Hello,

We sell drive components to builders of small pick-and-place and packing machines, and have them made under contract. To go with our 200 V amplifier we need a 100 W AC servo motor with a holding brake and an absolute encoder. We plan on 60,000 a year. It is a middle-priced product: cost counts, but not ahead of reliability.

The motor must give 0.32 N m at 3,000 r/min and 1.1 N m at peak, and reach 6,000 r/min. With the power off, the brake must hold the rated torque. It gets 24 V, give or take 10 %, and may draw up to 8 W. The amplifier expects 22 bits a turn, and supplies 5 V and a 3.6 V battery.

It bolts to the common 40 mm servo face: pilot 30 h7, two M4 screws on a 46 mm circle, driven from behind with a long key. The plain shaft is 8 h6 and ends 25 mm from the face. It carries 88 N across its end and 59 N along it, and the bearings should last 15,000 hours at rated speed. Motors stand side by side, so the body stays 40 mm square. Allow 140 mm behind the face, 42 mm above the shaft's axis as shipped, and 850 g.

Our right-angle cable plugs stay as they are, all on top, and no cable may block another. Power has four 1 mm pins at 3.1 mm and M2 screws on 11.7 x 19.4 mm; the brake has two such pins and two M2 screws on a diagonal of 12 x 13.6 mm; the encoder has nine pins and M2 screws on 8.8 x 14 mm.

With the plugs on, it must meet IP65 everywhere but at the shaft, in air up to 40 °C. It needs a hot-surface warning, and shaft and connectors must arrive protected.

The maker is a small-motor works. Long-run tooling is fine, but winders are scarce, so coils must be wound by machine.

**Design reasoning**

**What the brief comes down to**

- Power: 0.32 N m × 314 rad/s = 100 W, in a 40 mm square.
- Side load: 88 N acts 28.3 mm ahead of the front bearing's middle. With the bearings 91.9 mm apart, the front one carries 88 × 120.2 / 91.9 = 115 N and the rear one 27 N.
- Brake: 0.32 N m with no power, released from as little as 21.6 V.
- Heat: the copper loss has to leave mainly through the customer's mounting plate.

**1. Order along the shaft: stator, brake, rear bearing, encoder**

The seams lie 49 and 98 mm behind the face, and the cover ends at 123 mm. A rear bearing directly behind the stator, with brake and encoder overhung, would leave the code disc about 55 mm from its nearest bearing. With the brake ahead of the bearing that distance is about 13 mm, so a bent or rocking shaft disturbs the reading less.

**2. A core that opens for winding**

Twelve tooth coils face ten poles. A winding that spans several teeth has longer crossing heads, which add copper and loss; these heads stand only 4.1 mm off the stack. A closed core must be wound by a needle that needs free space between coils. Here 60 sheets of 0.5 mm are jointed: the stack opens on eleven hinges with 0.52 mm webs, is wound in layers by machine, rolled shut and welded at the twelfth joint. Each tooth takes 84 turns of 0.236 mm wire.

I estimate 0.35 N m at 0.8 A hot, 1.12 N m at 2.5 A, and 173 V induced at 6,000 r/min, under the 200 V supply before the winding's own drop, which is still to be worked out. The rotor is 24.4 mm across its glass wrap in a 25.1 mm bore: 0.35 mm of running gap. Its two magnet rows are staggered by 3° against cogging.

**3. Resin instead of a metal tube round the stator**

The round of the core is 37.4 mm across, which leaves 1.3 mm at the flats. A cast tube with a machined bore is hard to hold at that wall, and would probably cost core diameter. Thermoset moulded round the potted stator fills that space and holds the power receptacle too.

It conducts heat poorly. At rated torque the current is about 0.73 A, and 3 × 0.73² × 10.6 Ω = 17 W cold, more when hot. A 0.2 mm layer of gap filler leads heat from the front winding head into the aluminium flange. Over 278 mm² at 3 W/m K it costs 0.24 K per watt.

**4. One rod for earth and for torque**

A 2.5 mm stainless rod is welded along the core's closing joint and pressed into flange and brake housing. It earths all three and clocks them. At 20.7 mm from the axis, 1.1 N m puts 53 N on it. Two M3 tie screws clamp the stack of housings, with 3.9 mm of full thread in the flange.

**5. Shaft and bearings**

The shaft is weakest where the 8 mm nose meets its collar: 88 N × 21.5 mm gives 38 MPa in bending. The 0.3 mm root about doubles that to 76 MPa, against some 250 MPa that C45 bears in rotating bending. The collar rules out an 8 mm bearing bore, so the front bearing is a 6900. It floats against a wave washer of 28 N.

A 626 beside the encoder locates the shaft, so heat growth of the long shaft does not move the disc. Its equivalent load is 0.56 × 27 + 1.53 × (59 + 28) = 148 N. Against a capacity of about 2,340 N that gives about 22,000 h at 3,000 r/min. The front bearing's is 0.56 × 115 + 2.0 × 28 = 120 N; against about 2,700 N it lasts over 60,000 h.

**6. A brake with two friction faces**

Six springs of about 3.83 N/mm, compressed 3.7 mm, give 85 N. Two faces at 10.8 mm and friction 0.35 hold 2 × 0.35 × 85 × 0.0108 = 0.64 N m, and still 0.33 N m at friction 0.18. One face would hold 0.32 N m when new, with nothing in hand. Doubling its springs to 170 N would exceed the coil's pull, which I estimate at 162 N when hot and at 21.6 V.

The coil has 1,680 turns in 16 layers and 97 Ω: 5.9 W at 24 V, 7.2 W at 26.4 V. Copper resists less when cold: at 0 °C and 26.4 V it draws 7.8 W, where 15 layers would draw 8.4 W. The sixteenth layer costs about 2 % of the pull. The air gap is 0.1 mm, held within 0.02 mm by three spacers graded to suit each armature and disc.

**7. An encoder with all its electronics on one board**

A magnetic sensor is simpler, but would sit 19 mm behind an electromagnet of 1,680 × 0.248 A = 417 ampere-turns. I choose a glass disc with 512 lines (9 bits), interpolated by 13 bits. A prism turns the diode's light back through the disc, so diode and sensor share a board and no second board is needed below the disc.

The disc has 0.2 mm of play on its hub and is centred by its own track within 0.01 mm before the glue is cured. At the sensor's 9 mm radius, 0.01 mm is still 0.06°, repeated once a turn: 22 bits is resolution, not accuracy.

**8. Seals, plugs and key access**

- O-rings of 1 mm cord, squeezed 20 to 22 %, close both ends of the stator housing and the brake receptacle. The cover's feet stop its gasket at 0.65 mm from 0.85 mm.
- Two opposite corners are relieved along the body. A centred M4 head of 7 mm clears the flats of the stator's relief, which lean outward, by 0.54 mm, and its rounded corner by 0.17 mm; a knurled head, up to 7.22 mm, clears the corner by only 0.06 mm. Pilot and tapped hole fix the screw's place. A 3 mm key passes the cover by 0.37 mm.
- Brake and encoder plugs are turned 12° and 10° to lead their cables past the others.
- The earth pin stands 0.5 mm taller than the phases, so it connects first.

**9. Leads inside**

The phase pins are soldered straight into the coils' connection board, without wires. The brake leads loop in a channel of the yoke. Six encoder leads end in a keyed plug, with enough slack to hold the cover 40 mm off.

**Making it, at 60,000 a year**

- Flange and brake housing: die-cast A380, machined at fits and threads.
- Stator housing: thermoset (bakelite), moulded over the stator; only its pilots are turned.
- Laminations: progressive die. Armature, brake plate and retainer: stamped DC01.
- Shaft: C45, cold forged, turned, ground. Yoke: C10C, forged, annealed, machined.
- Rotor cores and brake hub: sintered, pressed on knurls that take up the bores' scatter.
- Friction disc: phenolic, hot-pressed and faced to thickness.
- Cover, receptacles and coil insulators: moulded PBT-GF30. Encoder carrier: PPS-GF40.
- Bought: bearings, magnets, code disc, wire, O-rings, standard screws, inserts, board socket and plug.

**Assembly**

1. Stack and line the core, open it, wind it, close it and weld it to the rod.
2. Solder the connection board and phase pins; add the power receptacle and earth pin; pot, then mould the housing.
3. Build the rotor with brake hub and front bearing.
4. Lay washer, seal and gap filler in the flange; add rotor and stator.
5. Build the brake into its housing with the disc centred on a mandrel. Slide it on, turn the shaft until the hub enters the disc, press home and drive the tie screws.
6. Solder and fit the brake receptacle. Fit rear bearing, retainer, carrier, hub and disc; centre the disc, then fit the board.
7. Lay the gasket, plug in the encoder lead and close the cover.
8. Test; add label, caps and shaft sleeve.

For service, four screws open the cover. The potted stator and its receptacle are replaced as one.

**Check against the brief**

- 0.32 and 1.1 N m, 6,000 r/min: to be tested. The peak has only 2 % in hand by estimate, and misses when hot: 0.35 / 0.8 × 2.5 = 1.09 N m. It then needs about 2.52 A, which the buyer's amplifier must allow.
- Brake holding: met by calculation when new, 0.64 N m. At a friction of 0.18 it is 0.33 N m, and about 0.32 N m once wear has doubled the gap, with nothing in hand: to be tested. Release at 21.6 V: to be tested.
- Brake power at 26.4 V: met at 20 °C, 7.2 W; not shown at 0 °C, 7.8 W. The wire's scatter can use up that margin, so each coil must measure at least 94.6 Ω at 20 °C, and the cold draw is to be tested.
- 22 bits: met as resolution; signal quality to be tested. 5 V and battery: both are wired to the board; the draw on the battery is to be worked out.
- Face, shaft and plug patterns: met as drawn, with the pilot held to 29.979–30 mm and the shaft to 7.991–8 mm.
- Shaft loads: met by calculation, 76 MPa at the notch against about 250. Bearing life: met by calculation, 22,000 h against 15,000.
- 40 mm square: met in width; on top, the connectors' pads stand up to 3.8 mm above the square. The label lies on top of the brake housing, beside the brake plug and clear of the cables' way forward. On a side it would stand 0.15 mm outside the square, where a motor alongside could rub or hide it.
- Length: met, 123 of 140 mm. Height: met, 37.6 of 42 mm, over the brake cap. Mass: 740 of 850 g expected, to be weighed.
- Key access: met for the key. The screws' heads clear the relief as drawn, but knurled ones by only 0.06 mm, so their fit is to be tested. Cables passing each other: to be tested with the plugs.
- IP65 and temperature in 40 °C air: to be tested.
- Machine winding: the opened core allows it; the 76 % slot fill is to be tried. Shipping protection: met. Warning: met; the label is printed in black on yellow with the standard hot-surface sign, ISO 7010 W017. The model shows it plain.
- Cost: not costed.

Open until the buyer agrees: the coil opens the brake only until wear has about doubled the 0.1 mm gap, so this brake holds and must not stop loads routinely. When braked, the shaft can rock 1.8° in the play of hub and armature. The cover's screws bear on plastic and are limited to 0.15 N m. The winding runs at 0.73 A / 0.044 mm² = 17 A/mm², so the motor depends on a metal mounting plate to take its heat. The plate's size is to be agreed, and the winding's temperature worked out against class F's 155 °C.

design.py (build123d, millimetres) builds the pieces and their assembly, and ends with product, the parts list, where each made piece names the folder of its shop programs. Its other words: bodies: what moves as one, the first standing still; joins: how the copies of a body hold; joints: a tree, each at 0 in the pose drawn; after: joints that move first; flexible: thin and springy; stops: copies that meet at the end of a range; springs: their two ends; cables: drawn only; order: each copy with the way it comes from, and how far; show: about six seconds of the product at work; stands: false if it is held, hung or bolted down; mounted: what a wall, door or bench holds; in_place: wound, tied or threaded where it sits; yearly: how many are made in a year; spec: the ratings, loads, sizes and flows of such a product; drives: what moves each axis; tools: tool points with their payload; tolerances: datums, sizes and fits that matter, by piece. Part 1 of 3:

FILE: design.py
"""AC servo motor with holding brake: 100 W, 200 V class, 40 mm flange, absolute optical encoder.

The shaft lies along x, with the mounting face at x = 0. Pieces on the shaft's line are built along their own z
from their front face, with their y up; receptacles and caps are built standing on their own z = 0.
"""

import functools
import math

from build123d import *


# Frame
SIDE = 40
HALF = SIDE / 2
FLANGE_T = 5
BRAKE_X = 49  # seam between stator housing and brake housing
COVER_X = 98
LENGTH = 123
CORNER_R = 2.2
EDGE_R = 0.6
SEAM = 0.2  # chamfer where the housings meet
RELIEF, RELIEF_R = 12.3, 5  # corner channels that take the heads of the M4 mounting screws
REAR_RELIEF, REAR_RELIEF_R = 13.9, 3  # at the cover they only pass the key
TIE = 17.1  # tie screws, off both middle planes
TIES = [(-TIE, TIE), (TIE, -TIE)]
TIE_LENGTH, TIE_HEAD_X, TIE_HOLE = 89.5, 90.2, 3.2  # the tips stay 0.7 behind the mounting face; 0.35 N m gives 600 N each
TIE_SHANK, TIE_THREAD, RECESS_DEPTH = 2.7, 9, 1.4  # the thread is rolled up from the wire
LEAD_IN, LAND = 0.3, 0.2
SLIP = 0.04  # play of a spigot, off the male part
MOULDED_SLIP = 0.16  # play of a pilot that stays as moulded
PRESS = 0.01  # under the knurls, which carry the torque; more would split the sintered pieces
CORD = 1  # all O-rings
GLAND_H, GLAND_W = 0.78, 1.5  # squeezed 22 %
TAP_DRILL = {2: 1.6, 2.5: 2.05, 3: 2.5}
PITCH = {2: 0.4, 2.5: 0.45, 3: 0.5}
CLEAR = {2: 2.2, 2.5: 2.8, 3: 3.4}

# Flange: the common 40 mm servo face, pilot 30 h7, two M4 screws on a 46 circle
PILOT_D, PILOT_H = 29.99, 2.5
PILOT_LIMITS = (29.979, 30)
MOUNT_CIRCLE, MOUNT_HOLE = 46, 4.5
SHAFT_HOLE = 10.4
FLANGE_DRAFT = 1.5
FLANGE_EDGE, TIE_SINK = 0.2, 3.6  # chamfer of the face and its mounting holes; countersink of the tapped holes
FRONT_SPIGOT_D, FRONT_SPIGOT_H = 32, 2
FRONT_BEARING = (10, 22, 6, 13.8)  # 6900: bore, outside, width, inner ring
REAR_BEARING = (6, 19, 6, 10.2)  # 626: 22,000 h under the rated thrust and the wave washer together
WAVE_OD, WAVE_ID, WAVE_T, WAVE_HIGH, WAVE_FREE = 21.6, 17.8, 0.3, 1.2, 1.7  # 56 N a mm
WAVE_X = -0.9
FRONT_BEARING_X = WAVE_X + WAVE_HIGH

# Stator: 12 teeth of 84 turns of 0.236 wire, neighbours wound in opposite senses; 10.6 ohm a phase in star.
# The core is wound opened out, in layers that fill 76 % of the lined slots.
# 0.8 A gives 0.35 N m when hot, 2.5 A gives 1.12 N m, and 6000 r/min induce 173 V
TEETH = 12
SLOT_ANGLES = [k * 360 / TEETH for k in range(TEETH)]
TOOTH_ANGLES = [a + 180 / TEETH for a in SLOT_ANGLES]
SHEET_T, SHEETS = 0.5, 60
STACK = SHEET_T * SHEETS
STACK_X = 12  # 0.7 of resin covers the front winding head
CORE_D, BORE_D = 37.4, 25.1
TOOTH_W, SLOT_IN, SLOT_OUT, SLOT_MOUTH = 3.2, 13.3, 16.6, 1.4
JOINT_R, SLIT = 16.85, 0.02  # the yoke is lanced outward from the bottom of each slot
HINGE_WEB, HINGE_HOLE = 0.52, (0.55, 1.2)  # what is left to bend, and the relief inside it
CLOSING_ANGLE = 120  # this joint is cut right through, and welded after winding
HINGE_ANGLES = [a for a in SLOT_ANGLES if a != CLOSING_ANGLE]
DIMPLE_D, DIMPLE_H, DIMPLE_AT = 1, 0.25, 17.15  # half-sheared: each sheet's pegs lock in the next one's pits
KEY_R, KEY_DEPTH = 6.2, 0.65  # scallops under the housing's corner channels
EAR, TIE_BOSS = 18.6, 6  # the yoke runs out square, up to the resin round each tie screw
TIE_WAIST, TIE_MOUTH = 3.1, 3.5
LINER_T, LINER_LAP = 0.13, 1.5  # it stands proud of both ends of the stack
COIL_IN, COIL_OUT = SLOT_IN + LINER_T, SLOT_OUT - LINER_T
COIL_EYE = TOOTH_W + 2 * LINER_T
COIL_BUILD = 2.3  # of the winding heads
SADDLE_H, SADDLE_R, INSULATOR_H = 1.8, 0.3, 4.3
INNER_CHEEK_W, OUTER_CHEEK = 5.2, (1.3, 6)  # thickness, width
TERMINAL_D, TERMINAL_L, TERMINAL_Z = 0.6, 4.5, 1.1
TERMINALS = [(DIMPLE_AT, -1.7), (DIMPLE_AT, 1.7)]
WRAP_D, WRAP_H, WRAP_Z, BOARD_REST = 1, 0.8, 3.2, 1.8  # the coil's ends round the terminals, and the post between them
RING_X = STACK_X + STACK + INSULATOR_H  # connection board
RING_T, RING_INSET, RING_ID, RING_PLAY = 1, 0.1, 25.8, 0.2
RING_TAB = (-9.6, -0.6, 22.5)  # from, to, top
PASTE_T = 0.2  # so that the flange bears on the housing's face alone
POT_X, POT_END = FLANGE_T + FRONT_SPIGOT_H + PASTE_T, RING_X + RING_T + 0.4
REAR_SPIGOT_D, REAR_SPIGOT_ID, REAR_SPIGOT_H = 35, 30.6, 3.5

# Power pad and receptacle: four contacts, E U V W
PAD_X, PAD_FAR, PAD_TOP, PAD_BLEND = 30, 6.7, 23.8, 0.6
POWER_X, POWER_Y = (PAD_X + BRAKE_X) / 2, (PAD_FAR - HALF) / 2
POWER_BASE = (16.2, 23.8, 3.7)
POWER_FLOOR = 20.4
POWER_SHROUD = (7.6, 15.2, 5.9)  # under its cap
POWER_INSERTS = (11.7, 19.4)
POWER_PITCH = 3.1
POWER_PINS = [(k - 1.5) * POWER_PITCH for k in range(4)]
PIN_D, PIN_NOSE = 1, 0.25  # all contacts
PIN_GRIP, PIN_PLAY = 0.05, 0.1  # in the earth rod; in the power receptacle's deck, where the potting seals them
POWER_PIN = (4.7, 1.6, 7.7)  # length above the collar's underside, collar, tail
SIGNAL_PIN = (4.7, 1.4, 3.2)
COLLAR_H = 0.5
PHASE_TIP, PHASE_BEND, KEY_H = 4.2, 1.2, 5.2  # a plug meets the keys first, then earth, then the phases
BARRIER = (0.8, 1.2)  # thickness, height: 4.2 of creepage or more between neighbours
DECK, SHROUD_WALL, SHROUD_CUT = 1.5, 0.9, 0.6  # the walls that hold and guard the contacts
POWER_FILLET = SHROUD_WALL / 2  # at the shroud's root and under the deck
BURIED_DECK = 2.1  # with the contacts' collars moulded into its middle
SEAL_SEAT = (1.2, 0.5)  # width, depth: round a shroud, for the plug's gasket
INSERT_D, INSERT_L, INSERT_BOSS = 3, 3, 4.3
LEAD_Z, LEAD_END = 21.2, RING_X + RING_T + 0.3  # height of the phase pins' tails over the axis, and their end

# Earth rod: welded along the core's closing joint, under the earth pin. Its knurled ends earth and clock flange and brake housing
EARTH_D, EARTH_PROUD, EARTH_HOLE_DEPTH = 2.5, 3, 3.6
EARTH_AT = (POWER_Y + POWER_PINS[0], EAR - EARTH_D / 2)
EARTH_X, EARTH_L = FLANGE_T - EARTH_PROUD, BRAKE_X - FLANGE_T + 2 * EARTH_PROUD

# Rotor
NOSE_D, NOSE = 7.995, 25  # shaft end 8 h6
NOSE_LIMITS = (7.991, 8)
COLLAR_D, COLLAR_X, COLLAR_ROOT = 9.5, -3.5, 0.3
SHOULDER_D, CORE_SEAT_D, WAIST_D, HUB_SEAT_D, NECK_D = 12.5, 11, 10.5, 8.5, 8.3
NECK_BREAK = 0.1  # the neck's end is the shoulder of the 626, which asks for a flat of 8 across or more
SHAFT_END_X = 104.8
CENTRE_HOLE = (2, 4.2, 4.5)  # drill, mouth, depth
END_THREAD = (3, 6, 8)  # size, tapped, drilled
POLES, ROWS, STAGGER = 10, 2, 3
ROW = STACK / ROWS
CORE_FLAT, MAGNET_R, MAGNET_W, MAGNET_EDGE = 9.5, 12, 6, 1
WRAP_T = 0.2

# Brake: 24 V, 97 ohm. Six springs, 85 N in all, on two faces at 10.8 mm hold 0.64 N m at the lining's friction of 0.35, and 0.33 N m at 0.18.
# Hot and at 21.6 V the coil pulls 162 N across the new gap, and opens the brake until wear has doubled that gap
YOKE_X, YOKE_L, YOKE_D, YOKE_BORE = 63.5, 27, 34, 9.1
GROOVE_ID, GROOVE_OD, GROOVE_DEPTH = 16.4, 25.2, 21.5
BRAKE_CIRCLE = 14.8  # radius of springs and spacers
YOKE_CHAMFER = 0.5
YOKE_BAND = (34.4, 6.5)  # ahead of the turned seat the outside stays as forged: diameter, length
YOKE_TURN = 69  # the lead slot points at the receptacle
SPACER_ANGLES = (60, 180, 300)
SPRING_ANGLES = [a + s for a in SPACER_ANGLES for s in (-40, 40)]
SPRING_D, SPRING_WIRE, SPRING_L, SPRING_FREE, SPRING_COILS, SPRING_POCKET = 3.1, 0.6, 16.5, 20.2, 22, 3.3
AIR_GAP = 0.1  # within 0.02: the spacers are graded to suit each armature and disc
ARMATURE_D, ARMATURE_T, NOTCH_PLAY = 33.6, 2.8, 0.1
DISC_D, DISC_T, DISC_RELIEF, DISC_LEAD_IN = 25, 3, 0.2, 0.4  # the lead-in is wider than the disc can float between the spacers
PLATE_D, PLATE_T, PLATE_HOLE = 34.4, 1.8, 18
SPACER_D, SPACER_BORE, SPACER_L = 4, 2.6, AIR_GAP + ARMATURE_T + DISC_T
ARMATURE_X = YOKE_X - AIR_GAP - ARMATURE_T
PLATE_X = YOKE_X - SPACER_L - PLATE_T
HUB_AF, HUB_R, HUB_L, HUB_PLAY = 13, 1.5, 6, 0.12  # with the notches' play, the braked shaft rocks 1.8 degrees
HUB_X = ARMATURE_X - 0.4 - HUB_L
BOBBIN_L, BOBBIN_WALL, BOBBIN_FILLET = 21, 0.85, 0.45
BOBBIN_MOUTH = BOBBIN_FILLET + BOBBIN_WALL  # radius at both ends of its bore, so that the wall runs evenly round the corner
BOBBIN_X = YOKE_X + GROOVE_DEPTH - BOBBIN_L
BARREL_R = GROOVE_ID / 2 + BOBBIN_WALL + 0.25
WINDING_D = 24.6  # 16 layers of 105 turns, and their tape; with 15 it would draw over 8 W when cold
CHANNEL_W, CHANNEL_FLOOR = 5, 14.6  # the leads lie in it while the yoke slides in, and keep their slack there
LEAD_SLOT_L = 6  # through the outer pole: the splices slide in with the coil
START_WINDOW = (4, 1)  # in the bobbin's cheek, for the inner end of the wire
YOKE_THREAD = (2.5, 6, 7.6)  # size, tapped, drilled: for the plate's screws
YOKE_BACK_THREAD = (2.5, 3.9, 4.7)

# Brake housing
GASKET_T, GASKET_GAP = 0.85, 0.65  # free, and squeezed when the cover stands on its feet
HOUSING_L = COVER_X - GASKET_GAP - BRAKE_X
SIDE_DRAFT = 0.75
STEP, STEP_FROM, STEP_TO = 0.45, 9, 10.4  # the tie corners stand back from the sides
NOTCH, NOTCH_SLOPE = 12.8, (15.3, 16)  # room for the tie screws' heads
YOKE_SEAT_X = 72
WALL_X = YOKE_X + YOKE_L
ENCODER_X = 98  # the face that the encoder stands on
RETAINER_X = ENCODER_X + 0.2  # the bearing stands proud by more than its width's tolerance, so that the retainer nips it
REAR_BEARING_X = RETAINER_X - REAR_BEARING[2]
WALL_HOLE = 16
RIM_D, RIM_ID, RIM_X = 35, 33, 99  # pilots the cover outside and the carrier inside
YOKE_CIRCLE, YOKE_SCREW_ANGLES, YOKE_SCREW_SINK = 13, (120, 300), (5, 2.7)
DOWEL_D, DOWEL_L, DOWEL_PLAY = 2, 6, 0.1  # it clocks the yoke; the rest of its hole clocks the encoder carrier
DOWEL_CIRCLE, DOWEL_ANGLE = 14.2, 325
COVER_SCREWS = [(sx * 17.1, sy * 10.2) for sx in (-1, 1) for sy in (-1, 1)]
COVER_THREAD = (2.5, 8.2, 9.6)

# Brake receptacle: two contacts
BRAKE_PLUG_X, BRAKE_PLUG_Y, BRAKE_PLUG_TURN = 65.3, 6.2, -12
BRAKE_PAD_TOP = 23.3
BRAKE_BASE = (16.6, 18.4, 4.2)
BRAKE_SHROUD = (7, 8.3, 5.3)  # under its cap
BRAKE_SCREWS, BRAKE_PLUG_HOLES = [(-6, -6.8), (6, 6.8)], [(-6, 6.8), (6, -6.8)]
BRAKE_PINS = [-POWER_PITCH / 2, POWER_PITCH / 2]
BRAKE_LUG_T, BRAKE_DECK_Z = 1.3, 2.9
BRAKE_NECK_D, BRAKE_NECK_H = 7, 9  # pilots the receptacle and lines the lead hole right down to the housing's bore
NECK_PILOT, NECK_GAP = 2, 4  # below the pilot, a gap for the soldering iron on the side away from the leads
PAD_THREAD, OVERHANG_DEPTH = (2, 3.6, 4.6), 5.2
WASHER, PLAIN_WASHER = (4.4, 2.1, 0.5), (4.5, 2.2, 0.3)
COLLAR_Z = (BURIED_DECK - COLLAR_H) / 2  # over a deck's underside

# Encoder: 512 lines, 55 um wide at the sensor, interpolated by 13 bits. The disc's chrome runs 0.4 from the sensor
RETAINER_D, RETAINER_EAR, RETAINER_T, RETAINER_CIRCLE = 21, 5.8, 1.5, 12
CARRIER_H, CARRIER_WALL, CARRIER_FLOOR, CARRIER_HOLE = 11.6, 1.3, 5.4, 10
CARRIER_FILLET = CARRIER_WALL / 2  # on both sides of the floor
POST_CIRCLE, POST_ANGLES, POST_D = 13.8, (60, 240), 4.4
PEG_ANGLES, PEG_D, PEG_HOLE, PEG_POST = (110, DOWEL_ANGLE), 1.5, 1.55, 3  # they locate the board
CODE_D, CODE_T, CODE_X = 22, 1, 107.3
CODE_HUB_D, CODE_FLANGE_D = 8.4, 13
CODE_PLAY = 0.2  # on the hub's spigot: room to centre the disc by its track
PRISM, PRISM_AT, PRISM_TOP = (7.2, 4, 3.1), 11.2, 8.2  # length, width, height; under the axis; its seat in the carrier
GATE_GROOVE = (0.6, 2.5)  # depth, width: in the pocket's side, for the vestige of the prism's gate
LENS_D, LENS_FOCUS, LENS_INDEX = 2.2, 2.5, 1.58  # the diode lies in the focus
HOOD_WALL, LIGHT_HOLE = 0.8, 2.4
SENSOR_AT, EMITTER_AT = PRISM_AT - 2.2, PRISM_AT + 2.2
BOARD_X, BOARD_D, BOARD_T, BOARD_HOLE = ENCODER_X + CARRIER_H, 33, 1.2, 7
SOCKET, SOCKET_AT, SOCKET_WAYS = (8, 2.9, 4.25), (-2.5, 7.6), 6  # JST SH, 1 mm pitch, top entry

# Encoder cover and receptacle: nine contacts
COVER_L = LENGTH - COVER_X
COVER_DRAFT, COVER_TOP = 0.6, 21.3
COVER_WALL, COVER_ROOM, ROOM_DRAFT = 2, 34, 1
COVER_FILLET, ROUND_FILLET = COVER_WALL / 2, 3  # at the end wall: in the ridges, and in the round part, where it backs the screws' recesses
COVER_SEAT = 22  # under the screw heads; 0.15 N m gives 300 N each
FOOT = (18.8, 14.5, 4)  # round each screw, outside this radius and these distances from the middle planes
GUARD = (5.4, 2.7)  # rib behind each tie screw: from, thickness
SIGNAL_X, SIGNAL_Y, SIGNAL_TURN, SIGNAL_Z = 111.3, 4.4, -10, 21.5
SIGNAL_PLATE = (21.8, 26.6, 1.4)
SIGNAL_STEPS = ((18.6, 24, 0.5, 4), (16.6, 22, 0.6, 3))  # length, width, height, corner
SIGNAL_BLOCK, SIGNAL_WELL, SIGNAL_INSERTS = (13.4, 18.6, 4.5), (5.8, 10.6), (8.8, 14)  # under the cap
SIGNAL_PINS = [(-1.2, 2 * k - 4) for k in range(5)] + [(1.2, 2 * k - 3) for k in range(4)]
SIGNAL_DECK_Z = 0.6
SIGNAL_KEY, POLARISING_HOLE = (1.6, 1, 1.2), (2, 6.3, 1)  # a rib: place, width, height; a hole: place, diameter. Under the cap
WINDOW = (8.6, 13)
WINDOW_PLAY = 0.2  # round the spigot's tip, which locates the receptacle for welding
SHEAR_GRIP, SHEAR_DEPTH = 0.2, 0.8  # shear joint, drawn as moulded: the spigot's root stands so far over each side of the window, and melts in so deep
SIGNAL_PAD = (20.8, 20.6, -1.3)  # length, width, offset: 2 of land or more all round the window
SIGNAL_TOP = SIGNAL_PLATE[2] + sum(step[2] for step in SIGNAL_STEPS)

# Shipping parts and label
CAP_WALL, CAP_GRIP = 1.25, 0.3
PROTECTOR_D, PROTECTOR_BORE, PROTECTOR_L = 9.5, 7.7, 28
BAND_D, BAND_W, BAND_X = 13, 3.6, -16.8
BRAKE_CAP_ROWS = [(0, 10.2, 2.6), (5.6, 10, 2.6), (7, 9.6, 2.7), (8.1, 8.3, 2.7), (8.9, 6.3, 2.4), (9.6, 3.9, 1.7), (10.1, 1.3, 0.55)]  # z, length, corner
LABEL_SIDE, LABEL_T, LABEL_X, LABEL_Y = 14.5, 0.15, 60, -12.5  # on top of the brake housing, beside the plug's pad

MIN_Z = (Align.CENTER, Align.CENTER, Align.MIN)
MAX_Z = (Align.CENTER, Align.CENTER, Align.MAX)


def polar(radius, angle):
    return radius * math.cos(math.radians(angle)), radius * math.sin(math.radians(angle))


def slope(angle):
    return math.tan(math.radians(angle))


def outline(corners):
    """A face through corners (x, y, radius)."""
    face = Face(Wire.make_polygon([(x, y, 0) for x, y, _ in corners]))
    for x, y, radius in corners:
        if radius:
            face = face.fillet_2d(radius, [face.vertices().sort_by_distance((x, y, 0))[0]])
    return face if face.normal_at().Z > 0 else -face


def twice(corners):
    """The corners, and the same again half a turn on."""
    return corners + [(-x, -y, r) for x, y, r in corners]


def turned(profile):
    """The solid that a profile of (radius, z) sweeps about z."""
    return Solid.revolve(Face(Wire.make_polygon([(r, 0, z) for r, z in profile])), 360, Axis.Z)


def block(length, width, height, radius, draft=0.0, z=0.0):
    """A rounded block on the plane z that narrows away from it; a negative height hangs below."""
    less = abs(height) * slope(draft)
    ends = [(length / 2, width / 2, radius, z), (length / 2 - less, width / 2 - less, radius, z + height)]
    return Solid.make_loft([(Pos(0, 0, h) * outline(twice([(a, -b, r), (a, b, r)]))).outer_wire() for a, b, r, h in ends], ruled=True)


def bevelled(length, width, height, cut, draft=0.0, z=0.0):
    """The same with its corners cut off straight."""
    less = abs(height) * slope(draft)
    ends = [(length / 2, width / 2, z), (length / 2 - less, width / 2 - less, z + height)]
    corners = lambda a, b: twice([(a - cut, -b, 0), (a, cut - b, 0), (a, b - cut, 0), (a - cut, b, 0)])
    return Solid.make_loft([(Pos(0, 0, h) * outline(corners(a, b))).outer_wire() for a, b, h in ends], ruled=True)


def drilled_hole(d, deep):
    """A blind hole that runs from z = 0 down, with the drill's point."""
    return turned([(0, 0), (d / 2, 0), (d / 2, -deep), (0, -deep - d / 2 / slope(70))])


def tapped(size, deep, drilled):
    """A blind tapped hole that runs from z = 0 down, with the drill's point."""
    core = TAP_DRILL[size] / 2
    return turned([(0, 0), (size / 2, 0), (size / 2, -deep), (core, -deep), (core, -drilled), (0, -drilled - core / slope(70))])


def ring(outside, inside, height, z=0.0):
    return turned([(inside / 2, z), (outside / 2, z), (outside / 2, z + height), (inside / 2, z + height)])


def dowel(d, length, lead_in):
    return turned([(0, 0), (d / 2 - lead_in, 0), (d / 2, lead_in), (d / 2, length - lead_in), (d / 2 - lead_in, length), (0, length)])


def top_plane(x, y, height, turn=0.0):
    """In a housing's own frame: a level plane over the axis at x along it and y across, its z pointing up."""
    return Plane((y, height, x), x_dir=(math.sin(math.radians(turn)), 0, math.cos(math.radians(turn))), z_dir=(0, 1, 0))


# ---------------------------------------------------------------- flange


def flange_side(z):
    """The square plate narrows forward by its draft."""
    return SIDE - 2 * (FLANGE_T - z) * slope(FLANGE_DRAFT)


def make_flange():
    """The spigot's face takes the winding's heat through the heat paste, and leads it into the machine."""
    top, spigot, seat = FLANGE_T + FRONT_SPIGOT_H, (FRONT_SPIGOT_D - SLIP) / 2, FRONT_BEARING[1] / 2
    with BuildPart() as flange:
        add(block(SIDE, SIDE, FLANGE_EDGE - FLANGE_T, CORNER_R, FLANGE_DRAFT, FLANGE_T))
        add(block(flange_side(FLANGE_EDGE), flange_side(FLANGE_EDGE), -FLANGE_EDGE, CORNER_R, 45, FLANGE_EDGE))
        add(turned([(0, -PILOT_H), (PILOT_D / 2 - LEAD_IN, -PILOT_H), (PILOT_D / 2, LEAD_IN - PILOT_H), (PILOT_D / 2, 0), (0, 0)]))
        add(turned([(0, FLANGE_T), (spigot, FLANGE_T), (spigot, top - LEAD_IN), (spigot - LEAD_IN, top), (0, top)]))
        add(turned([(0, -PILOT_H), (SHAFT_HOLE / 2, -PILOT_H), (SHAFT_HOLE / 2, WAVE_X), (seat, WAVE_X), (seat, top - LEAD_IN), (seat + LEAD_IN, top), (0, top)]), mode=Mode.SUBTRACT)
        with Locations(*[Pos(*polar(MOUNT_CIRCLE / 2, a)) * Rot(180, 0, 0) for a in (45, 225)]):
            CounterSinkHole(MOUNT_HOLE / 2, MOUNT_HOLE / 2 + FLANGE_EDGE, counter_sink_angle=90)
        with Locations(*[Pos(x, y) * Rot(180, 0, 0) for x, y in TIES]):
            CounterSinkHole(3 / 2, TIE_SINK / 2, counter_sink_angle=90)  # M3
        add(Pos(*EARTH_AT, FLANGE_T) * earth_hole(), mode=Mode.SUBTRACT)
    return flange.part


def earth_hole():
    """With its lead-in; the rod's knurl cuts into it."""
    return drilled_hole(EARTH_D, EARTH_HOLE_DEPTH) + turned([(0, 0), (EARTH_D / 2 + LEAD_IN, 0), (0, -EARTH_D / 2 - LEAD_IN)])


def make_heat_paste():
    with BuildPart() as paste:
        add(ring(FRONT_SPIGOT_D - SLIP - 2 * LEAD_IN, BORE_D, PASTE_T))
    return paste.part


# ---------------------------------------------------------------- stator


def core_outline(inset=0.0):
    with BuildSketch(mode=Mode.PRIVATE) as core:
        Circle(CORE_D / 2 - inset)
        with PolarLocations(CORE_D / 2 - KEY_DEPTH + KEY_R, 2, 45):
            Circle(KEY_R + inset, mode=Mode.SUBTRACT)
    return core.sketch


def lamination_outline():
    with BuildSketch(mode=Mode.PRIVATE) as sheet:
        add(core_outline())
        with PolarLocations(0, 2):
            Rectangle(EAR, EAR, align=(Align.MAX, Align.MIN))
        with Locations(*TIES):
            Circle(TIE_BOSS / 2, mode=Mode.SUBTRACT)
    return sheet.sketch


def earth_notch():
    with BuildSketch(mode=Mode.PRIVATE) as notch:
        with Locations(EARTH_AT):
            Circle(EARTH_D / 2)
            Rectangle(EARTH_D, EARTH_D / 2 + 0.4, align=(Align.CENTER, Align.MIN))
    return notch.sketch


def in_slot(points):
    """Points (along a tooth, across it) on one flank of the slot that lies along x, and their mirror images."""
    flank = [Vector(u, v).rotate(Axis.Z, -180 / TEETH) for u, v in points]
    return [(p.X, p.Y) for p in flank] + [(p.X, -p.Y) for p in reversed(flank) if abs(p.Y) > 1e-6]


def slot_edge(u, off=0.0):
    """The point at u along a tooth that lies off short of the slot's middle."""
    return u, u * slope(180 / TEETH) - off / math.cos(math.pi / TEETH)


def slot_bottom(u, off=0.0):
    """The point at u along a tooth that lies off short of the flat across the yoke's joint."""
    along, across = polar(1, 180 / TEETH)
    return u, (JOINT_R - off - u * along) / across


def slot_wall():
    return [(SLOT_IN, TOOTH_W / 2), (SLOT_OUT, TOOTH_W / 2), slot_bottom(SLOT_OUT)]


def slot_corners():
    return in_slot([slot_edge(BORE_D / 2 - 1, SLOT_MOUTH / 2), slot_edge(SLOT_IN, SLOT_MOUTH / 2), *slot_wall()])


def hinge_place(angle, inward=HINGE_HOLE[0] / 2):
    """On the joint at this angle, so far inside the hinge's web; its x is square to the core's edge, which runs straight along the two ears."""
    square, edge = (90 * round(angle / 90), EAR) if angle % 180 > 90 else (angle, CORE_D / 2)
    reach = (edge - HINGE_WEB - inward) / math.cos(math.radians(angle - square))
    return Pos(*polar(reach, angle)) * Rot(0, 0, square)


def joint_ends():
    """Each joint's angle, and the radius at which its cut ends, just inside a hinge's relief or the earth rod's notch."""
    closing = (EARTH_AT[0] + EARTH_D / 2 - 2 * SLIT) / math.cos(math.radians(CLOSING_ANGLE))
    return [(a, hinge_place(a, HINGE_HOLE[0] - 2 * SLIT).position.length) for a in HINGE_ANGLES] + [(CLOSING_ANGLE, closing)]


def make_lamination():
    """A jointed core: the stack opens on eleven hinges into a straight strip of teeth, is wound, and is rolled shut on a mandrel."""
    with BuildPart() as sheet:
        with BuildSketch():
            add(lamination_outline())
            Circle(BORE_D / 2, mode=Mode.SUBTRACT)
            add(earth_notch(), mode=Mode.SUBTRACT)
            with PolarLocations(0, TEETH):
                Polygon(*slot_corners(), align=None, mode=Mode.SUBTRACT)
            with Locations(*map(hinge_place, HINGE_ANGLES)):
                SlotOverall(HINGE_HOLE[1], HINGE_HOLE[0], rotation=90, mode=Mode.SUBTRACT)
            for angle, end in joint_ends():
                with Locations(Rot(0, 0, angle) * Pos(SLOT_OUT, 0)):
                    Rectangle(end - SLOT_OUT, SLIT, align=(Align.MIN, Align.CENTER), mode=Mode.SUBTRACT)
        extrude(amount=SHEET_T)
        with PolarLocations(DIMPLE_AT, TEETH, TOOTH_ANGLES[0]):
            Cylinder(DIMPLE_D / 2, SHEET_T + DIMPLE_H, align=MIN_Z)
            Cylinder(DIMPLE_D / 2, DIMPLE_H, align=MIN_Z, mode=Mode.SUBTRACT)
    return sheet.part


def coil_plan():
    """A coil's outline, seen along the shaft."""
    corner = Vector(JOINT_R - LINER_T, -LINER_T).rotate(Axis.Z, 180 / TEETH)
    flank = [slot_edge(COIL_IN, LINER_T), (corner.X, corner.Y), slot_bottom(COIL_OUT, LINER_T)]
    return outline([(u, v, 0) for u, v in flank] + [(u, -v, 0) for u, v in reversed(flank)])


def lined_slot():
    return Pos(0, 0, -LINER_LAP) * outline([(x, y, 0) for x, y in in_slot([slot_edge(SLOT_IN), *slot_wall()])])


def make_slot_liner():
    """One for each side of a coil, so that no paper crosses a joint of the core. Its ends stand open for winding, and are then folded over the coil,
    where they lap by 1; they are drawn as one ply"""
    with BuildSketch(Plane.XY.offset(-LINER_LAP), mode=Mode.PRIVATE) as sides:
        add(coil_plan())
        Rectangle(2 * CORE_D, COIL_EYE, mode=Mode.SUBTRACT)
    with BuildPart() as liner:
        extrude(lined_slot(), STACK + 2 * LINER_LAP)
        split(bisect_by=Plane.ZX)
        extrude(Rot(0, 0, 180 / TEETH) * sides.sketch, STACK + 2 * LINER_LAP, dir=(0, 0, 1), mode=Mode.SUBTRACT)
    return liner.part


def insulator_body():
    """A saddle on the tooth's end, between the liners' ends, with a cheek at each side of the winding."""
    with BuildPart(mode=Mode.PRIVATE) as body:
        with BuildSketch(Plane.YZ.offset(SLOT_IN)):
            RectangleRounded(TOOTH_W, 2 * SADDLE_H, SADDLE_R)
        extrude(amount=SLOT_OUT - SLOT_IN)
        split(bisect_by=Plane.XY)
        with BuildSketch():
            Rectangle(SLOT_IN, INNER_CHEEK_W, align=(Align.MIN, Align.CENTER))
            Circle(BORE_D / 2, mode=Mode.SUBTRACT)
            with Locations((SLOT_OUT + OUTER_CHEEK[0] / 2, 0)):
                RectangleRounded(*OUTER_CHEEK, 0.2)
        extrude(amount=INSULATOR_H)
    return body.part


@functools.cache
def make_tooth_insulator():
    """At the front; its peg sits in the first sheet's pit."""
    with BuildPart() as insulator:
        add(insulator_body())
        with Locations((DIMPLE_AT, 0, 0)):
            Cylinder((DIMPLE_D - SLIP) / 2, DIMPLE_H, align=MAX_Z)
    return insulator.part


def terminal_pins():
    return [Pos(x, y) * ring(TERMINAL_D, 0, TERMINAL_L, TERMINAL_Z) for x, y in TERMINALS]


@functools.cache
def make_terminal_insulator():
    """At the rear; it sits on the last sheet's peg, and carries the coil's two terminals and the connection board."""
    with BuildPart() as insulator:
        add(insulator_body())
        with Locations((SLOT_OUT + OUTER_CHEEK[0] / 2, 0, WRAP_Z)), GridLocations(0, BOARD_REST + OUTER_CHEEK[1], 1, 2):
            Box(2 * OUTER_CHEEK[0], OUTER_CHEEK[1], INSULATOR_H, align=MIN_Z, mode=Mode.SUBTRACT)
        with Locations((DIMPLE_AT, 0, 0)):
            Cylinder((DIMPLE_D + SLIP) / 2, DIMPLE_H, align=MIN_Z, mode=Mode.SUBTRACT)
        add(terminal_pins(), mode=Mode.SUBTRACT)
    return insulator.part


def make_terminal_pin():
    with BuildPart() as pin:
        Cylinder(TERMINAL_D / 2, TERMINAL_L, align=MIN_Z)
    return pin.part


def tail_points():
    """Both ends of every coil, in turn round the stator."""
    return [tuple(Vector(at).rotate(Axis.Z, angle))[:2] for angle in TOOTH_ANGLES for at in TERMINALS]


@functools.cache
def make_stator_coil():
    """From the front of the stack; its ends are wrapped round the terminals."""
    with BuildPart() as coil:
        with BuildSketch(Plane.YZ.offset(COIL_IN)):
            with Locations((0, STACK / 2)):
                RectangleRounded(2 * slot_edge(COIL_OUT)[1], STACK + 2 * (SADDLE_H + COIL_BUILD), COIL_BUILD + SADDLE_R)
                RectangleRounded(COIL_EYE, STACK + 2 * SADDLE_H, SADDLE_R, mode=Mode.SUBTRACT)
        extrude(amount=COIL_OUT - COIL_IN)
        extrude(coil_plan(), 2 * STACK, both=True, mode=Mode.INTERSECT)
        with BuildSketch(Plane.XY.offset(STACK + WRAP_Z)):
            with Locations(*TERMINALS):
                Circle(WRAP_D / 2)
                Rectangle(WRAP_D, LEAD_IN, align=(Align.MAX, Align.CENTER))
                Circle(TERMINAL_D / 2, mode=Mode.SUBTRACT)
        extrude(amount=WRAP_H)
    return coil.part


def ring_outline():
    left, right, top = RING_TAB
    with BuildSketch(mode=Mode.PRIVATE) as board:
        add(core_outline(RING_INSET))
        Polygon((left, 0), (right, 0), (right, top), (left, top), align=None)
        fillet(board.vertices().filter_by(lambda v: v.Y > 1 and left - 1 < v.X < right + 1), 0.8)
        Circle(RING_ID / 2, mode=Mode.SUBTRACT)
    return board.sketch


def phase_pads():
    return [(POWER_Y + y, LEAD_Z) for y in POWER_PINS[1:]]


def make_connection_board():
    with BuildPart() as board:
        extrude(ring_outline(), RING_T, dir=(0, 0, 1))
        with Locations(*tail_points()):
            Hole((TERMINAL_D + RING_PLAY) / 2)
        with Locations(*phase_pads()):
            Hole((PIN_D + RING_PLAY) / 2)
    return board.part


def make_earth_rod():
    with BuildPart() as rod:
        add(dowel(EARTH_D + PRESS, EARTH_L, LEAD_IN))
        with Locations(Plane.XZ.shift_origin((0, 0, POWER_X - EARTH_X))):
            Hole((PIN_D - PIN_GRIP) / 2)
    return rod.part


def power_plane():
    """The power receptacle's frame, from the front of the stack."""
    return top_plane(POWER_X - STACK_X, POWER_Y, POWER_FLOOR)


def potted_stator():
    """The stator's outside after potting, from the front of the stack; a riser runs up round the board's tab."""
    left, right = power_door()
    with BuildPart(mode=Mode.PRIVATE) as stator:
        extrude(Pos(0, 0, POT_X - STACK_X) * core_outline(), POT_END - POT_X, dir=(0, 0, 1))
        with Locations((POWER_Y + left, 0, POT_END - STACK_X)):
            Box(right - left, POWER_FLOOR + POWER_BASE[2] - DECK, 2.5 * RING_T, align=(Align.MIN, Align.MIN, Align.MAX))
        Hole(BORE_D / 2)
    return stator.part


def make_encapsulation():
    """Resin round both winding heads, joined through the slots' mouths. It fills the power receptacle's base too, so that no live joint lies in air."""
    mouth = in_slot([slot_edge(BORE_D / 2 - 1, SLOT_MOUTH / 2), slot_edge(SLOT_IN + 1, SLOT_MOUTH / 2)])
    with BuildPart() as resin:
        add([potted_stator(), power_plane() * power_room()])
        with BuildSketch():
            Circle(CORE_D / 2 + 0.5)
            with PolarLocations(0, TEETH):
                Polygon(*mouth, align=None, mode=Mode.SUBTRACT)
        extrude(amount=STACK, mode=Mode.SUBTRACT)
        with PolarLocations(0, TEETH):
            add(Solid.extrude(lined_slot(), (0, 0, STACK + 2 * LINER_LAP)), mode=Mode.SUBTRACT)
        with PolarLocations(0, TEETH, TOOTH_ANGLES[0]):
            add(make_stator_coil(), mode=Mode.SUBTRACT)
            add(Rot(180, 0, 0) * make_tooth_insulator(), mode=Mode.SUBTRACT)
            add(Pos(0, 0, STACK) * make_terminal_insulator(), mode=Mode.SUBTRACT)
            add([Pos(0, 0, STACK) * pin for pin in terminal_pins()], mode=Mode.SUBTRACT)
        extrude(Pos(0, 0, RING_X - STACK_X) * ring_outline(), RING_T, dir=(0, 0, 1), mode=Mode.SUBTRACT)
        add([power_plane() * Pos(0, y) * make_phase_pin() for y in POWER_PINS[1:]], mode=Mode.SUBTRACT)
        add([power_plane() * earth_pin_shank(), earth_rod_shank()], mode=Mode.SUBTRACT)
    return resin.part.solids().sort_by(SortBy.VOLUME)[-1]


def earth_pin_shank():
    return Pos(0, POWER_PINS[0]) * ring(PIN_D, 0, POWER_PIN[2], POWER_BASE[2] - POWER_PIN[2])


def earth_rod_shank():
    return Pos(*EARTH_AT, EARTH_X - STACK_X) * dowel(EARTH_D, EARTH_L, LEAD_IN)


def stator_inserts():
    """What stands in the mould of the stator housing."""
    stack = Solid.extrude((lamination_outline() - earth_notch()).face(), (0, 0, STACK)) - ring(BORE_D, 0, STACK)
    receptacle = power_plane() * (power_base() + earth_pin_shank())
    weld = Solid.extrude((earth_notch() & lamination_outline()).face(), (0, 0, STACK))
    return Pos(0, 0, STACK_X - FLANGE_T) * (potted_stator() + [stack, weld, earth_rod_shank(), receptacle])


def tie_hole(length):
    """Two pins meet half way."""
    return turned([(0, 0), (TIE_MOUTH / 2, 0), (TIE_WAIST / 2, length / 2), (TIE_MOUTH / 2, length), (0, length)])


def make_stator_housing():
    length, spigot, bore = BRAKE_X - FLANGE_T, (REAR_SPIGOT_D - SLIP) / 2, FRONT_SPIGOT_D / 2
    end = length + REAR_SPIGOT_H
    with BuildPart() as housing:
        extrude(outline(twice([(-HALF, HALF, CORNER_R), (RELIEF - 0.15, HALF, EDGE_R), (RELIEF, RELIEF, RELIEF_R), (HALF, RELIEF - 0.15, EDGE_R)])), length)
        with BuildPart():  # power pad
            with BuildSketch(Plane.XY.offset(length)):
                add(outline([(-HALF, HALF - 3, 0), (PAD_FAR, HALF - 3, 0), (PAD_FAR - 0.15, PAD_TOP, 0.3), (-HALF, PAD_TOP, 0.3)]))
            extrude(amount=PAD_X - BRAKE_X - 1)
            split(bisect_by=Plane((0, HALF, PAD_X - FLANGE_T), z_dir=(0, -slope(1.5), 1)))
        foot = housing.edges().filter_by(Axis.X).sort_by_distance((0, HALF, PAD_X - FLANGE_T))[0]
        with BuildSketch(Plane.YZ.offset(foot.bounding_box().min.X)):  # blend at the pad's foot
            with Locations((HALF, PAD_X - FLANGE_T)):
                add(outline([(0, 0.1, 0), (0, -PAD_BLEND, 0), (PAD_BLEND, -PAD_BLEND, 0), (PAD_BLEND, 0.1, 0)]))
                with Locations((PAD_BLEND, -PAD_BLEND)):
                    Circle(PAD_BLEND, mode=Mode.SUBTRACT)
        extrude(amount=foot.length - 0.1)
        chamfer(housing.faces().sort_by(Axis.Z)[-1].outer_wire().edges(), SEAM)
        add(turned([(0, length), (spigot, length), (spigot, end - LEAD_IN), (spigot - LEAD_IN, end), (0, end)]))
        add(turned([(0, 0), (bore + GLAND_W, 0), (bore + GLAND_W, GLAND_H), (bore, GLAND_H), (bore, POT_X - FLANGE_T), (0, POT_X - FLANGE_T)]), mode=Mode.SUBTRACT)
        add(turned([(0, POT_END - FLANGE_T), (REAR_SPIGOT_ID / 2, POT_END - FLANGE_T), (REAR_SPIGOT_ID / 2 + 0.15, end), (0, end)]), mode=Mode.SUBTRACT)
        add(stator_inserts(), mode=Mode.SUBTRACT)
        Hole(BORE_D / 2 + 0.1)
        with Locations(*TIES):
            add(tie_hole(length), mode=Mode.SUBTRACT)
    return housing.part


def tie_screw_profile(thread):
    """Radius and z from the tip to the crown of the pan head."""
    d, height = PAN_HEAD[3]
    start = TIE_THREAD - TIE_LENGTH
    return [(0, -TIE_LENGTH), (1.1, -TIE_LENGTH), (thread / 2, 0.4 - TIE_LENGTH), (thread / 2, start), (TIE_SHANK / 2, start + 0.2), (TIE_SHANK / 2, 0),
            (d / 2, 0), *[(d / 2 - 1.4 + x, height - 1.4 + y) for x, y in (polar(1.4, a) for a in range(0, 91, 15))], (0, height)]


def cross_recess():
    arm = [(0.4, -0.4), (1.4, -0.4), (1.4, 0.4)]
    return [tuple(Vector(p).rotate(Axis.Z, a))[:2] for a in range(0, 360, 90) for p in arm]


def make_tie_screw():
    with BuildPart() as screw:
        add(turned(tie_screw_profile(3)))
        with BuildSketch(Plane.XY.offset(PAN_HEAD[3][1])):
            Polygon(*cross_recess(), align=None)
        extrude(amount=-RECESS_DEPTH, mode=Mode.SUBTRACT)
    return screw.part


# ---------------------------------------------------------------- rotor


def shaft_steps():
    """Diameter and end of each length of the shaft, from the nose back."""
    return [(NOSE_D, COLLAR_X), (COLLAR_D, FRONT_BEARING_X - 0.6), (FRONT_BEARING[0] + 0.005, FRONT_BEARING_X + FRONT_BEARING[2]), (SHOULDER_D, STACK_X),
            (CORE_SEAT_D + PRESS, STACK_X + STACK), (WAIST_D, HUB_X), (HUB_SEAT_D + PRESS, HUB_X + HUB_L), (NECK_D, REAR_BEARING_X), (REAR_BEARING[0], SHAFT_END_X)]


def shaft_profile(steps):
    """Radius and z along the outside; each step that something is pushed over has a lead-in."""
    points, start = [], -NOSE
    for before, (d, end), after in zip([(0, 0)] + steps, steps, steps[1:] + [(0, 0)]):
        rise, fall = min(0.4, (d - before[0]) / 2), min(NECK_BREAK if d == NECK_D else LEAD_IN, (d - after[0]) / 2)
        points += [(d / 2 - rise, start), (d / 2, start + rise)] if rise > 0 and d != SHOULDER_D else [(d / 2, start)]
        points += [(d / 2, end - fall), (d / 2 - fall, end)] if fall > 0 and d != SHOULDER_D else [(d / 2, end)]
        start = end
    return [p for p, q in zip(points, [(0, 0)] + points) if math.dist(p, q) > 1e-6]


def make_shaft():
    drill, mouth, depth = CENTRE_HOLE
    with BuildPart() as shaft:
        add(turned([(0, -NOSE), *shaft_profile(shaft_steps()), (0, SHAFT_END_X)]))
        fillet(shaft.edges().filter_by(GeomType.CIRCLE).filter_by_position(Axis.Z, COLLAR_X, COLLAR_X).sort_by(SortBy.RADIUS)[0], COLLAR_ROOT)
        add(Pos(0, 0, -NOSE) * turned([(0, 0), (mouth / 2, 0), (drill / 2, (mouth - drill) / 2 / slope(30)), (drill / 2, depth), (0, depth + drill / 2 / slope(70))]), mode=Mode.SUBTRACT)
        add(Pos(0, 0, SHAFT_END_X) * tapped(*END_THREAD), mode=Mode.SUBTRACT)
        with Locations((0, 0, SHAFT_END_X)):
            Cone(0.5, 1.8, 1.3 / slope(30), align=MAX_Z, mode=Mode.SUBTRACT)
    return shaft.part


def sintered_bore(d, length):
    """Each lead-in ends in a land, so that the punch has no feather edge."""
    mouth = [(0, 0), (d / 2 + LAND + LEAD_IN, 0), (d / 2 + LAND, LEAD_IN), (d / 2, LEAD_IN)]
    return turned(mouth + [(r, length - z) for r, z in reversed(mouth)])


def make_rotor_core():
    with BuildPart() as core:
        with BuildSketch():
            RegularPolygon(CORE_FLAT, POLES, major_radius=False, rotation=180 / POLES)
        extrude(amount=ROW)
        add(sintered_bore(CORE_SEAT_D, ROW), mode=Mode.SUBTRACT)
    return core.part


def make_magnet():
    """A loaf, thin at its edges against cogging."""
    with BuildPart() as magnet:
        with BuildSketch():
            with BuildLine():
                flank = Polyline((CORE_FLAT + MAGNET_EDGE, MAGNET_W / 2), (CORE_FLAT, MAGNET_W / 2), (CORE_FLAT, -MAGNET_W / 2), (CORE_FLAT + MAGNET_EDGE, -MAGNET_W / 2))
                ThreePointArc(flank @ 1, (MAGNET_R, 0), flank @ 0)
            make_face()
        extrude(amount=ROW, dir=(0, 0, 1))
    return magnet.part


def make_magnet_wrap():
    with BuildPart() as wrap:
        add(ring(2 * (MAGNET_R + WRAP_T), 2 * MAGNET_R, STACK))
    return wrap.part


# ---------------------------------------------------------------- brake housing


def side_at(height):
    """Half the brake housing's width at this height off the die's parting."""
    return HALF - abs(height) * slope(SIDE_DRAFT)


def side_step():
    return [(-side_at(STEP_FROM), STEP_FROM, 3), (STEP - side_at(STEP_TO), STEP_TO, 0.8)]


def housing_section(relief, radius, z):
    corners = [(-HALF, 0, 0), *side_step(), (STEP - side_at(HALF), HALF, CORNER_R), (relief - 0.2, HALF, EDGE_R), (relief, relief, radius), (side_at(relief), relief - 0.2, EDGE_R)]
    return Pos(0, 0, z) * outline(twice(corners))


def tie_notch(z, lean=0.0):
    """The corner that is left out behind a tie screw's head."""
    low, high = NOTCH_SLOPE
    return Pos(-lean, lean, z) * outline([(-SIDE, NOTCH, 0), (-low, NOTCH, 1), (-NOTCH, high, 1.5), (-NOTCH, SIDE, 0), (-SIDE, SIDE, 0)])


def brake_pad_plane():
    return top_plane(BRAKE_PLUG_X - BRAKE_X, BRAKE_PLUG_Y, BRAKE_PAD_TOP, BRAKE_PLUG_TURN)


def brake_housing_body(stock=0.0):
    """The outside of the casting, with stock on both ends and on the pad."""
    head, end = TIE_HEAD_X - BRAKE_X, HOUSING_L + stock
    with BuildPart(mode=Mode.PRIVATE) as body:
        loft([housing_section(RELIEF, RELIEF_R, -stock), housing_section(REAR_RELIEF, REAR_RELIEF_R, end)], ruled=True)
        notch = Solid.make_loft([tie_notch(head).outer_wire(), tie_notch(end, -0.25).outer_wire()], ruled=True)
        with PolarLocations(0, 2):
            add(notch, mode=Mode.SUBTRACT)
        rise = BRAKE_PAD_TOP - HALF + 1.5
        spread = 2 * rise * slope(2.5)
        pad = brake_pad_plane() * block(BRAKE_BASE[0] + spread, BRAKE_BASE[1] + spread, rise + stock, 2, 2.5, -rise)
        add(pad.split(Plane((RELIEF, HALF - 0.8, 0), z_dir=(-slope(3), 1, 0))))  # it overhangs the corner channel
        level = body.edges().filter_by(lambda e: abs(e.bounding_box().min.Y - HALF) + e.bounding_box().size.Y < 0.01)
        fillet(level.filter_by(lambda e: abs(e.center().Z - BRAKE_PLUG_X + BRAKE_X) < BRAKE_BASE[0] and e.length < BRAKE_BASE[1] and e.center().X < RELIEF), PAD_BLEND)
    return body.part


def housing_bore():
    """Radius and z from the O-ring's step to the pilot of the encoder carrier."""
    mouth, seat, bearing = REAR_SPIGOT_D / 2, YOKE_D / 2, REAR_BEARING[1] / 2
    points = [(mouth + GLAND_H + 0.2, BRAKE_X), (mouth + GLAND_H, BRAKE_X + LEAD_IN), (mouth + GLAND_H, BRAKE_X + GLAND_W), (mouth, BRAKE_X + GLAND_W), (mouth, YOKE_SEAT_X - 1), (seat, YOKE_SEAT_X), (seat, WALL_X),
              (WALL_HOLE / 2, WALL_X), (WALL_HOLE / 2, REAR_BEARING_X), (bearing, REAR_BEARING_X), (bearing, ENCODER_X - LEAD_IN), (bearing + LEAD_IN, ENCODER_X), (RIM_ID / 2, ENCODER_X), (RIM_ID / 2, RIM_X)]
    return [(r, x - BRAKE_X) for r, x in points]

def make_brake_housing():
    rim, top, face = (RIM_D - SLIP) / 2, RIM_X - BRAKE_X, ENCODER_X - BRAKE_X
    wall = ENCODER_X - WALL_X
    with BuildPart() as housing:
        add(brake_housing_body())
        add(turned([(0, HOUSING_L), (rim, HOUSING_L), (rim, top - LEAD_IN), (rim - LEAD_IN, top), (0, top)]))
        add(turned([(0, 0), *housing_bore(), (0, top)]), mode=Mode.SUBTRACT)
        with Locations(*TIES):
            Cylinder(TIE_HOLE / 2, TIE_HEAD_X - BRAKE_X, align=MIN_Z, mode=Mode.SUBTRACT)
        add(Pos(*EARTH_AT) * Rot(180, 0, 0) * earth_hole(), mode=Mode.SUBTRACT)
        with Locations(*[(x, y, HOUSING_L) for x, y in COVER_SCREWS]):
            add(tapped(*COVER_THREAD), mode=Mode.SUBTRACT)
        with Locations(*[(*polar(YOKE_CIRCLE, a), face) for a in YOKE_SCREW_ANGLES]):
            CounterBoreHole(CLEAR[2.5] / 2, YOKE_SCREW_SINK[0] / 2, YOKE_SCREW_SINK[1], wall)
        with Locations((*polar(DOWEL_CIRCLE, DOWEL_ANGLE), face)):
            Cylinder(DOWEL_D / 2, wall, align=MAX_Z, mode=Mode.SUBTRACT)
        with Locations((-RETAINER_CIRCLE, 0, face), (RETAINER_CIRCLE, 0, face)):
            Cylinder(2.5 / 2, wall, align=MAX_Z, mode=Mode.SUBTRACT)  # M2.5
        with Locations(*[(*polar(POST_CIRCLE, a), face) for a in POST_ANGLES]):
            Cylinder(2 / 2, wall, align=MAX_Z, mode=Mode.SUBTRACT)  # M2
        with Locations(brake_pad_plane()):
            Cylinder(BRAKE_NECK_D / 2, 10, align=MAX_Z, mode=Mode.SUBTRACT)
            Cylinder(BRAKE_NECK_D / 2 + GLAND_W, GLAND_H, align=MAX_Z, mode=Mode.SUBTRACT)
            with Locations(*BRAKE_SCREWS, BRAKE_PLUG_HOLES[1]):
                add(tapped(*PAD_THREAD), mode=Mode.SUBTRACT)
            with Locations(BRAKE_PLUG_HOLES[0]):
                Cylinder(2 / 2, OVERHANG_DEPTH, align=MAX_Z, mode=Mode.SUBTRACT)  # M2, through the overhang
    return housing.part


# ---------------------------------------------------------------- brake


def yoke_profile(stock=0.0):
    """Radius and z from the bore's front edge over both poles to its rear edge; with stock, the forging."""
    band, bore, end = YOKE_BAND[0] / 2, YOKE_BORE / 2, YOKE_L + stock
    seat = [] if stock else [(band, YOKE_BAND[1]), ((YOKE_D - SLIP) / 2, YOKE_BAND[1])]
    outer = seat[-1][0] if seat else band
    return [(bore, -stock), (GROOVE_ID / 2, -stock), (GROOVE_ID / 2, GROOVE_DEPTH), (GROOVE_OD / 2, GROOVE_DEPTH), (GROOVE_OD / 2, -stock), (band, -stock), *seat,
            (outer, end - YOKE_CHAMFER), (outer - YOKE_CHAMFER, end), (bore, end)]


def yoke_back_holes():
    return [polar(YOKE_CIRCLE, a - YOKE_TURN) for a in YOKE_SCREW_ANGLES]


def yoke_dowel_hole():
    """Place, diameter and depth."""
    return polar(DOWEL_CIRCLE, DOWEL_ANGLE - YOKE_TURN), DOWEL_D + DOWEL_PLAY, DOWEL_L / 2 + 0.5


def make_brake_yoke():
    dowel_at, *dowel_size = yoke_dowel_hole()
    with BuildPart() as yoke:
        add(turned(yoke_profile()))
        with Locations(*[polar(BRAKE_CIRCLE, a) for a in SPRING_ANGLES]):
            Cylinder(SPRING_POCKET / 2, SPRING_L - AIR_GAP, align=MIN_Z, mode=Mode.SUBTRACT)
        with Locations(*[polar(BRAKE_CIRCLE, a) for a in SPACER_ANGLES]):
            add(Rot(180, 0, 0) * tapped(*YOKE_THREAD), mode=Mode.SUBTRACT)
        with Locations(*[(x, y, YOKE_L) for x, y in yoke_back_holes()]):
            add(tapped(*YOKE_BACK_THREAD), mode=Mode.SUBTRACT)
        add(Pos(*dowel_at, YOKE_L) * drilled_hole(*dowel_size), mode=Mode.SUBTRACT)
        with Locations((CHANNEL_FLOOR, 0, 0)):
            Box(YOKE_D, CHANNEL_W, YOKE_L, align=(Align.MIN, Align.CENTER, Align.MIN), mode=Mode.SUBTRACT)
        with BuildSketch(Plane.YZ.offset(WINDING_D / 2)):
            SlotOverall(2 * LEAD_SLOT_L, CHANNEL_W, rotation=90)
        extrude(amount=YOKE_D, mode=Mode.SUBTRACT)
    return yoke.part


def bobbin_room(outer):
    """Between the bobbin's cheeks, which open outward by their draft."""
    cheek = BOBBIN_WALL + 0.05 - (outer - BARREL_R) * slope(1)
    with BuildPart(mode=Mode.PRIVATE) as room:
        add(turned([(BARREL_R, BOBBIN_WALL + 0.05), (outer, cheek), (outer, BOBBIN_L - cheek), (BARREL_R, BOBBIN_L - BOBBIN_WALL - 0.05)]))
        fillet(room.edges().filter_by(GeomType.CIRCLE).group_by(SortBy.RADIUS)[0], BOBBIN_FILLET)
    return room.part


def make_brake_bobbin():
    """The front cheek's tongue lies in the yoke's slot: it clocks the coil, and keeps the splices from the armature."""
    bore, cheek = GROOVE_ID / 2 + 0.1, GROOVE_OD / 2 - 0.15
    with BuildPart() as bobbin:
        add(turned([(bore, 0), (cheek, 0), (cheek, BOBBIN_L), (bore + BOBBIN_L * slope(0.55), BOBBIN_L)]))
        fillet(bobbin.edges().filter_by(GeomType.CIRCLE).sort_by(SortBy.RADIUS)[:2], BOBBIN_MOUTH)
        add(bobbin_room(cheek), mode=Mode.SUBTRACT)
        with Locations((CHANNEL_FLOOR + 0.1, 0, 0)):
            Box(CHANNEL_FLOOR - bore - BOBBIN_MOUTH, CHANNEL_W - 2 * MOULDED_SLIP, BOBBIN_WALL - 0.02, align=(Align.MAX, Align.CENTER, Align.MIN))
        with Locations((BARREL_R + 0.1, 0, 0)):
            Box(*START_WINDOW, 2 * BOBBIN_WALL, align=(Align.MIN, Align.CENTER, Align.MIN), mode=Mode.SUBTRACT)
    return bobbin.part


def make_brake_coil():
    with BuildPart() as coil:
        add(bobbin_room(WINDING_D / 2))
    return coil.part


def make_brake_spring():
    with BuildPart() as spring:
        add(ring(SPRING_D, SPRING_D - 2 * SPRING_WIRE, SPRING_L))
    return spring.part


def make_armature():
    """Three notches slide on the spacers and take the braking torque."""
    with BuildPart() as armature:
        with BuildSketch():
            Circle(ARMATURE_D / 2)
            Circle(YOKE_BORE / 2, mode=Mode.SUBTRACT)
            with PolarLocations(BRAKE_CIRCLE + 2, len(SPACER_ANGLES), SPACER_ANGLES[0]):
                SlotCenterToCenter(4, SPACER_D + NOTCH_PLAY, mode=Mode.SUBTRACT)
        extrude(amount=ARMATURE_T)
    return armature.part


def disc_body(stock=0.0):
    """It bears only on the ring outside the plate's hole; as pressed, that ring has stock."""
    rim, relief = DISC_D / 2, PLATE_HOLE / 2
    face = [(0, DISC_RELIEF), (relief, DISC_RELIEF), (relief, -stock), (rim, -stock)]
    with BuildPart(mode=Mode.PRIVATE) as disc:
        add(turned(face + [(r, DISC_T - z) for r, z in reversed(face)]))
        with BuildSketch():
            RectangleRounded(HUB_AF + HUB_PLAY, HUB_AF + HUB_PLAY, HUB_R)
        extrude(amount=DISC_T, mode=Mode.SUBTRACT)
        mouth = HUB_AF + HUB_PLAY + 2 * DISC_LEAD_IN
        for z, way in ((DISC_RELIEF, 1), (DISC_T - DISC_RELIEF, -1)):
            add(block(mouth, mouth, way * DISC_LEAD_IN, HUB_R + DISC_LEAD_IN, 45, z), mode=Mode.SUBTRACT)
    return disc.part


def make_friction_disc():
    with BuildPart() as disc:
        add(disc_body())
    return disc.part


def make_brake_hub():
    with BuildPart() as hub:
        with BuildSketch():
            RectangleRounded(HUB_AF, HUB_AF, HUB_R)
        extrude(amount=HUB_L - LEAD_IN)
        add(block(HUB_AF - 2 * LAND, HUB_AF - 2 * LAND, LEAD_IN, HUB_R - LAND, 45, HUB_L - LEAD_IN))  # leads the disc on
        add(sintered_bore(HUB_SEAT_D, HUB_L), mode=Mode.SUBTRACT)
    return hub.part


def make_brake_plate():
    with BuildPart() as plate:
        add(ring(PLATE_D, PLATE_HOLE, PLATE_T))
        with Locations(*[polar(BRAKE_CIRCLE, a) for a in SPACER_ANGLES]):
            Hole(CLEAR[2.5] / 2)
    return plate.part


def make_brake_spacer():
    with BuildPart() as spacer:
        add(ring(SPACER_D, SPACER_BORE, SPACER_L))
    return spacer.part


# ---------------------------------------------------------------- encoder


def make_bearing_retainer():
    """A lozenge: a ring, two ears, and the tangents between them."""
    lean = math.degrees(math.acos((RETAINER_D - RETAINER_EAR) / 2 / RETAINER_CIRCLE))
    (x0, y0), (x1, y1) = polar(RETAINER_D / 2, lean), polar(RETAINER_EAR / 2, lean)
    with BuildPart() as retainer:
        with BuildSketch():
            Circle(RETAINER_D / 2)
            add(outline(twice([(x0, -y0, 0), (RETAINER_CIRCLE + x1, -y1, 0), (RETAINER_CIRCLE + x1, y1, 0), (x0, y0, 0)])))
            with PolarLocations(RETAINER_CIRCLE, 2):
                Circle(RETAINER_EAR / 2)
                Circle(CLEAR[2.5] / 2, mode=Mode.SUBTRACT)
            Circle(WALL_HOLE / 2, mode=Mode.SUBTRACT)
        extrude(amount=RETAINER_T)
    return retainer.part
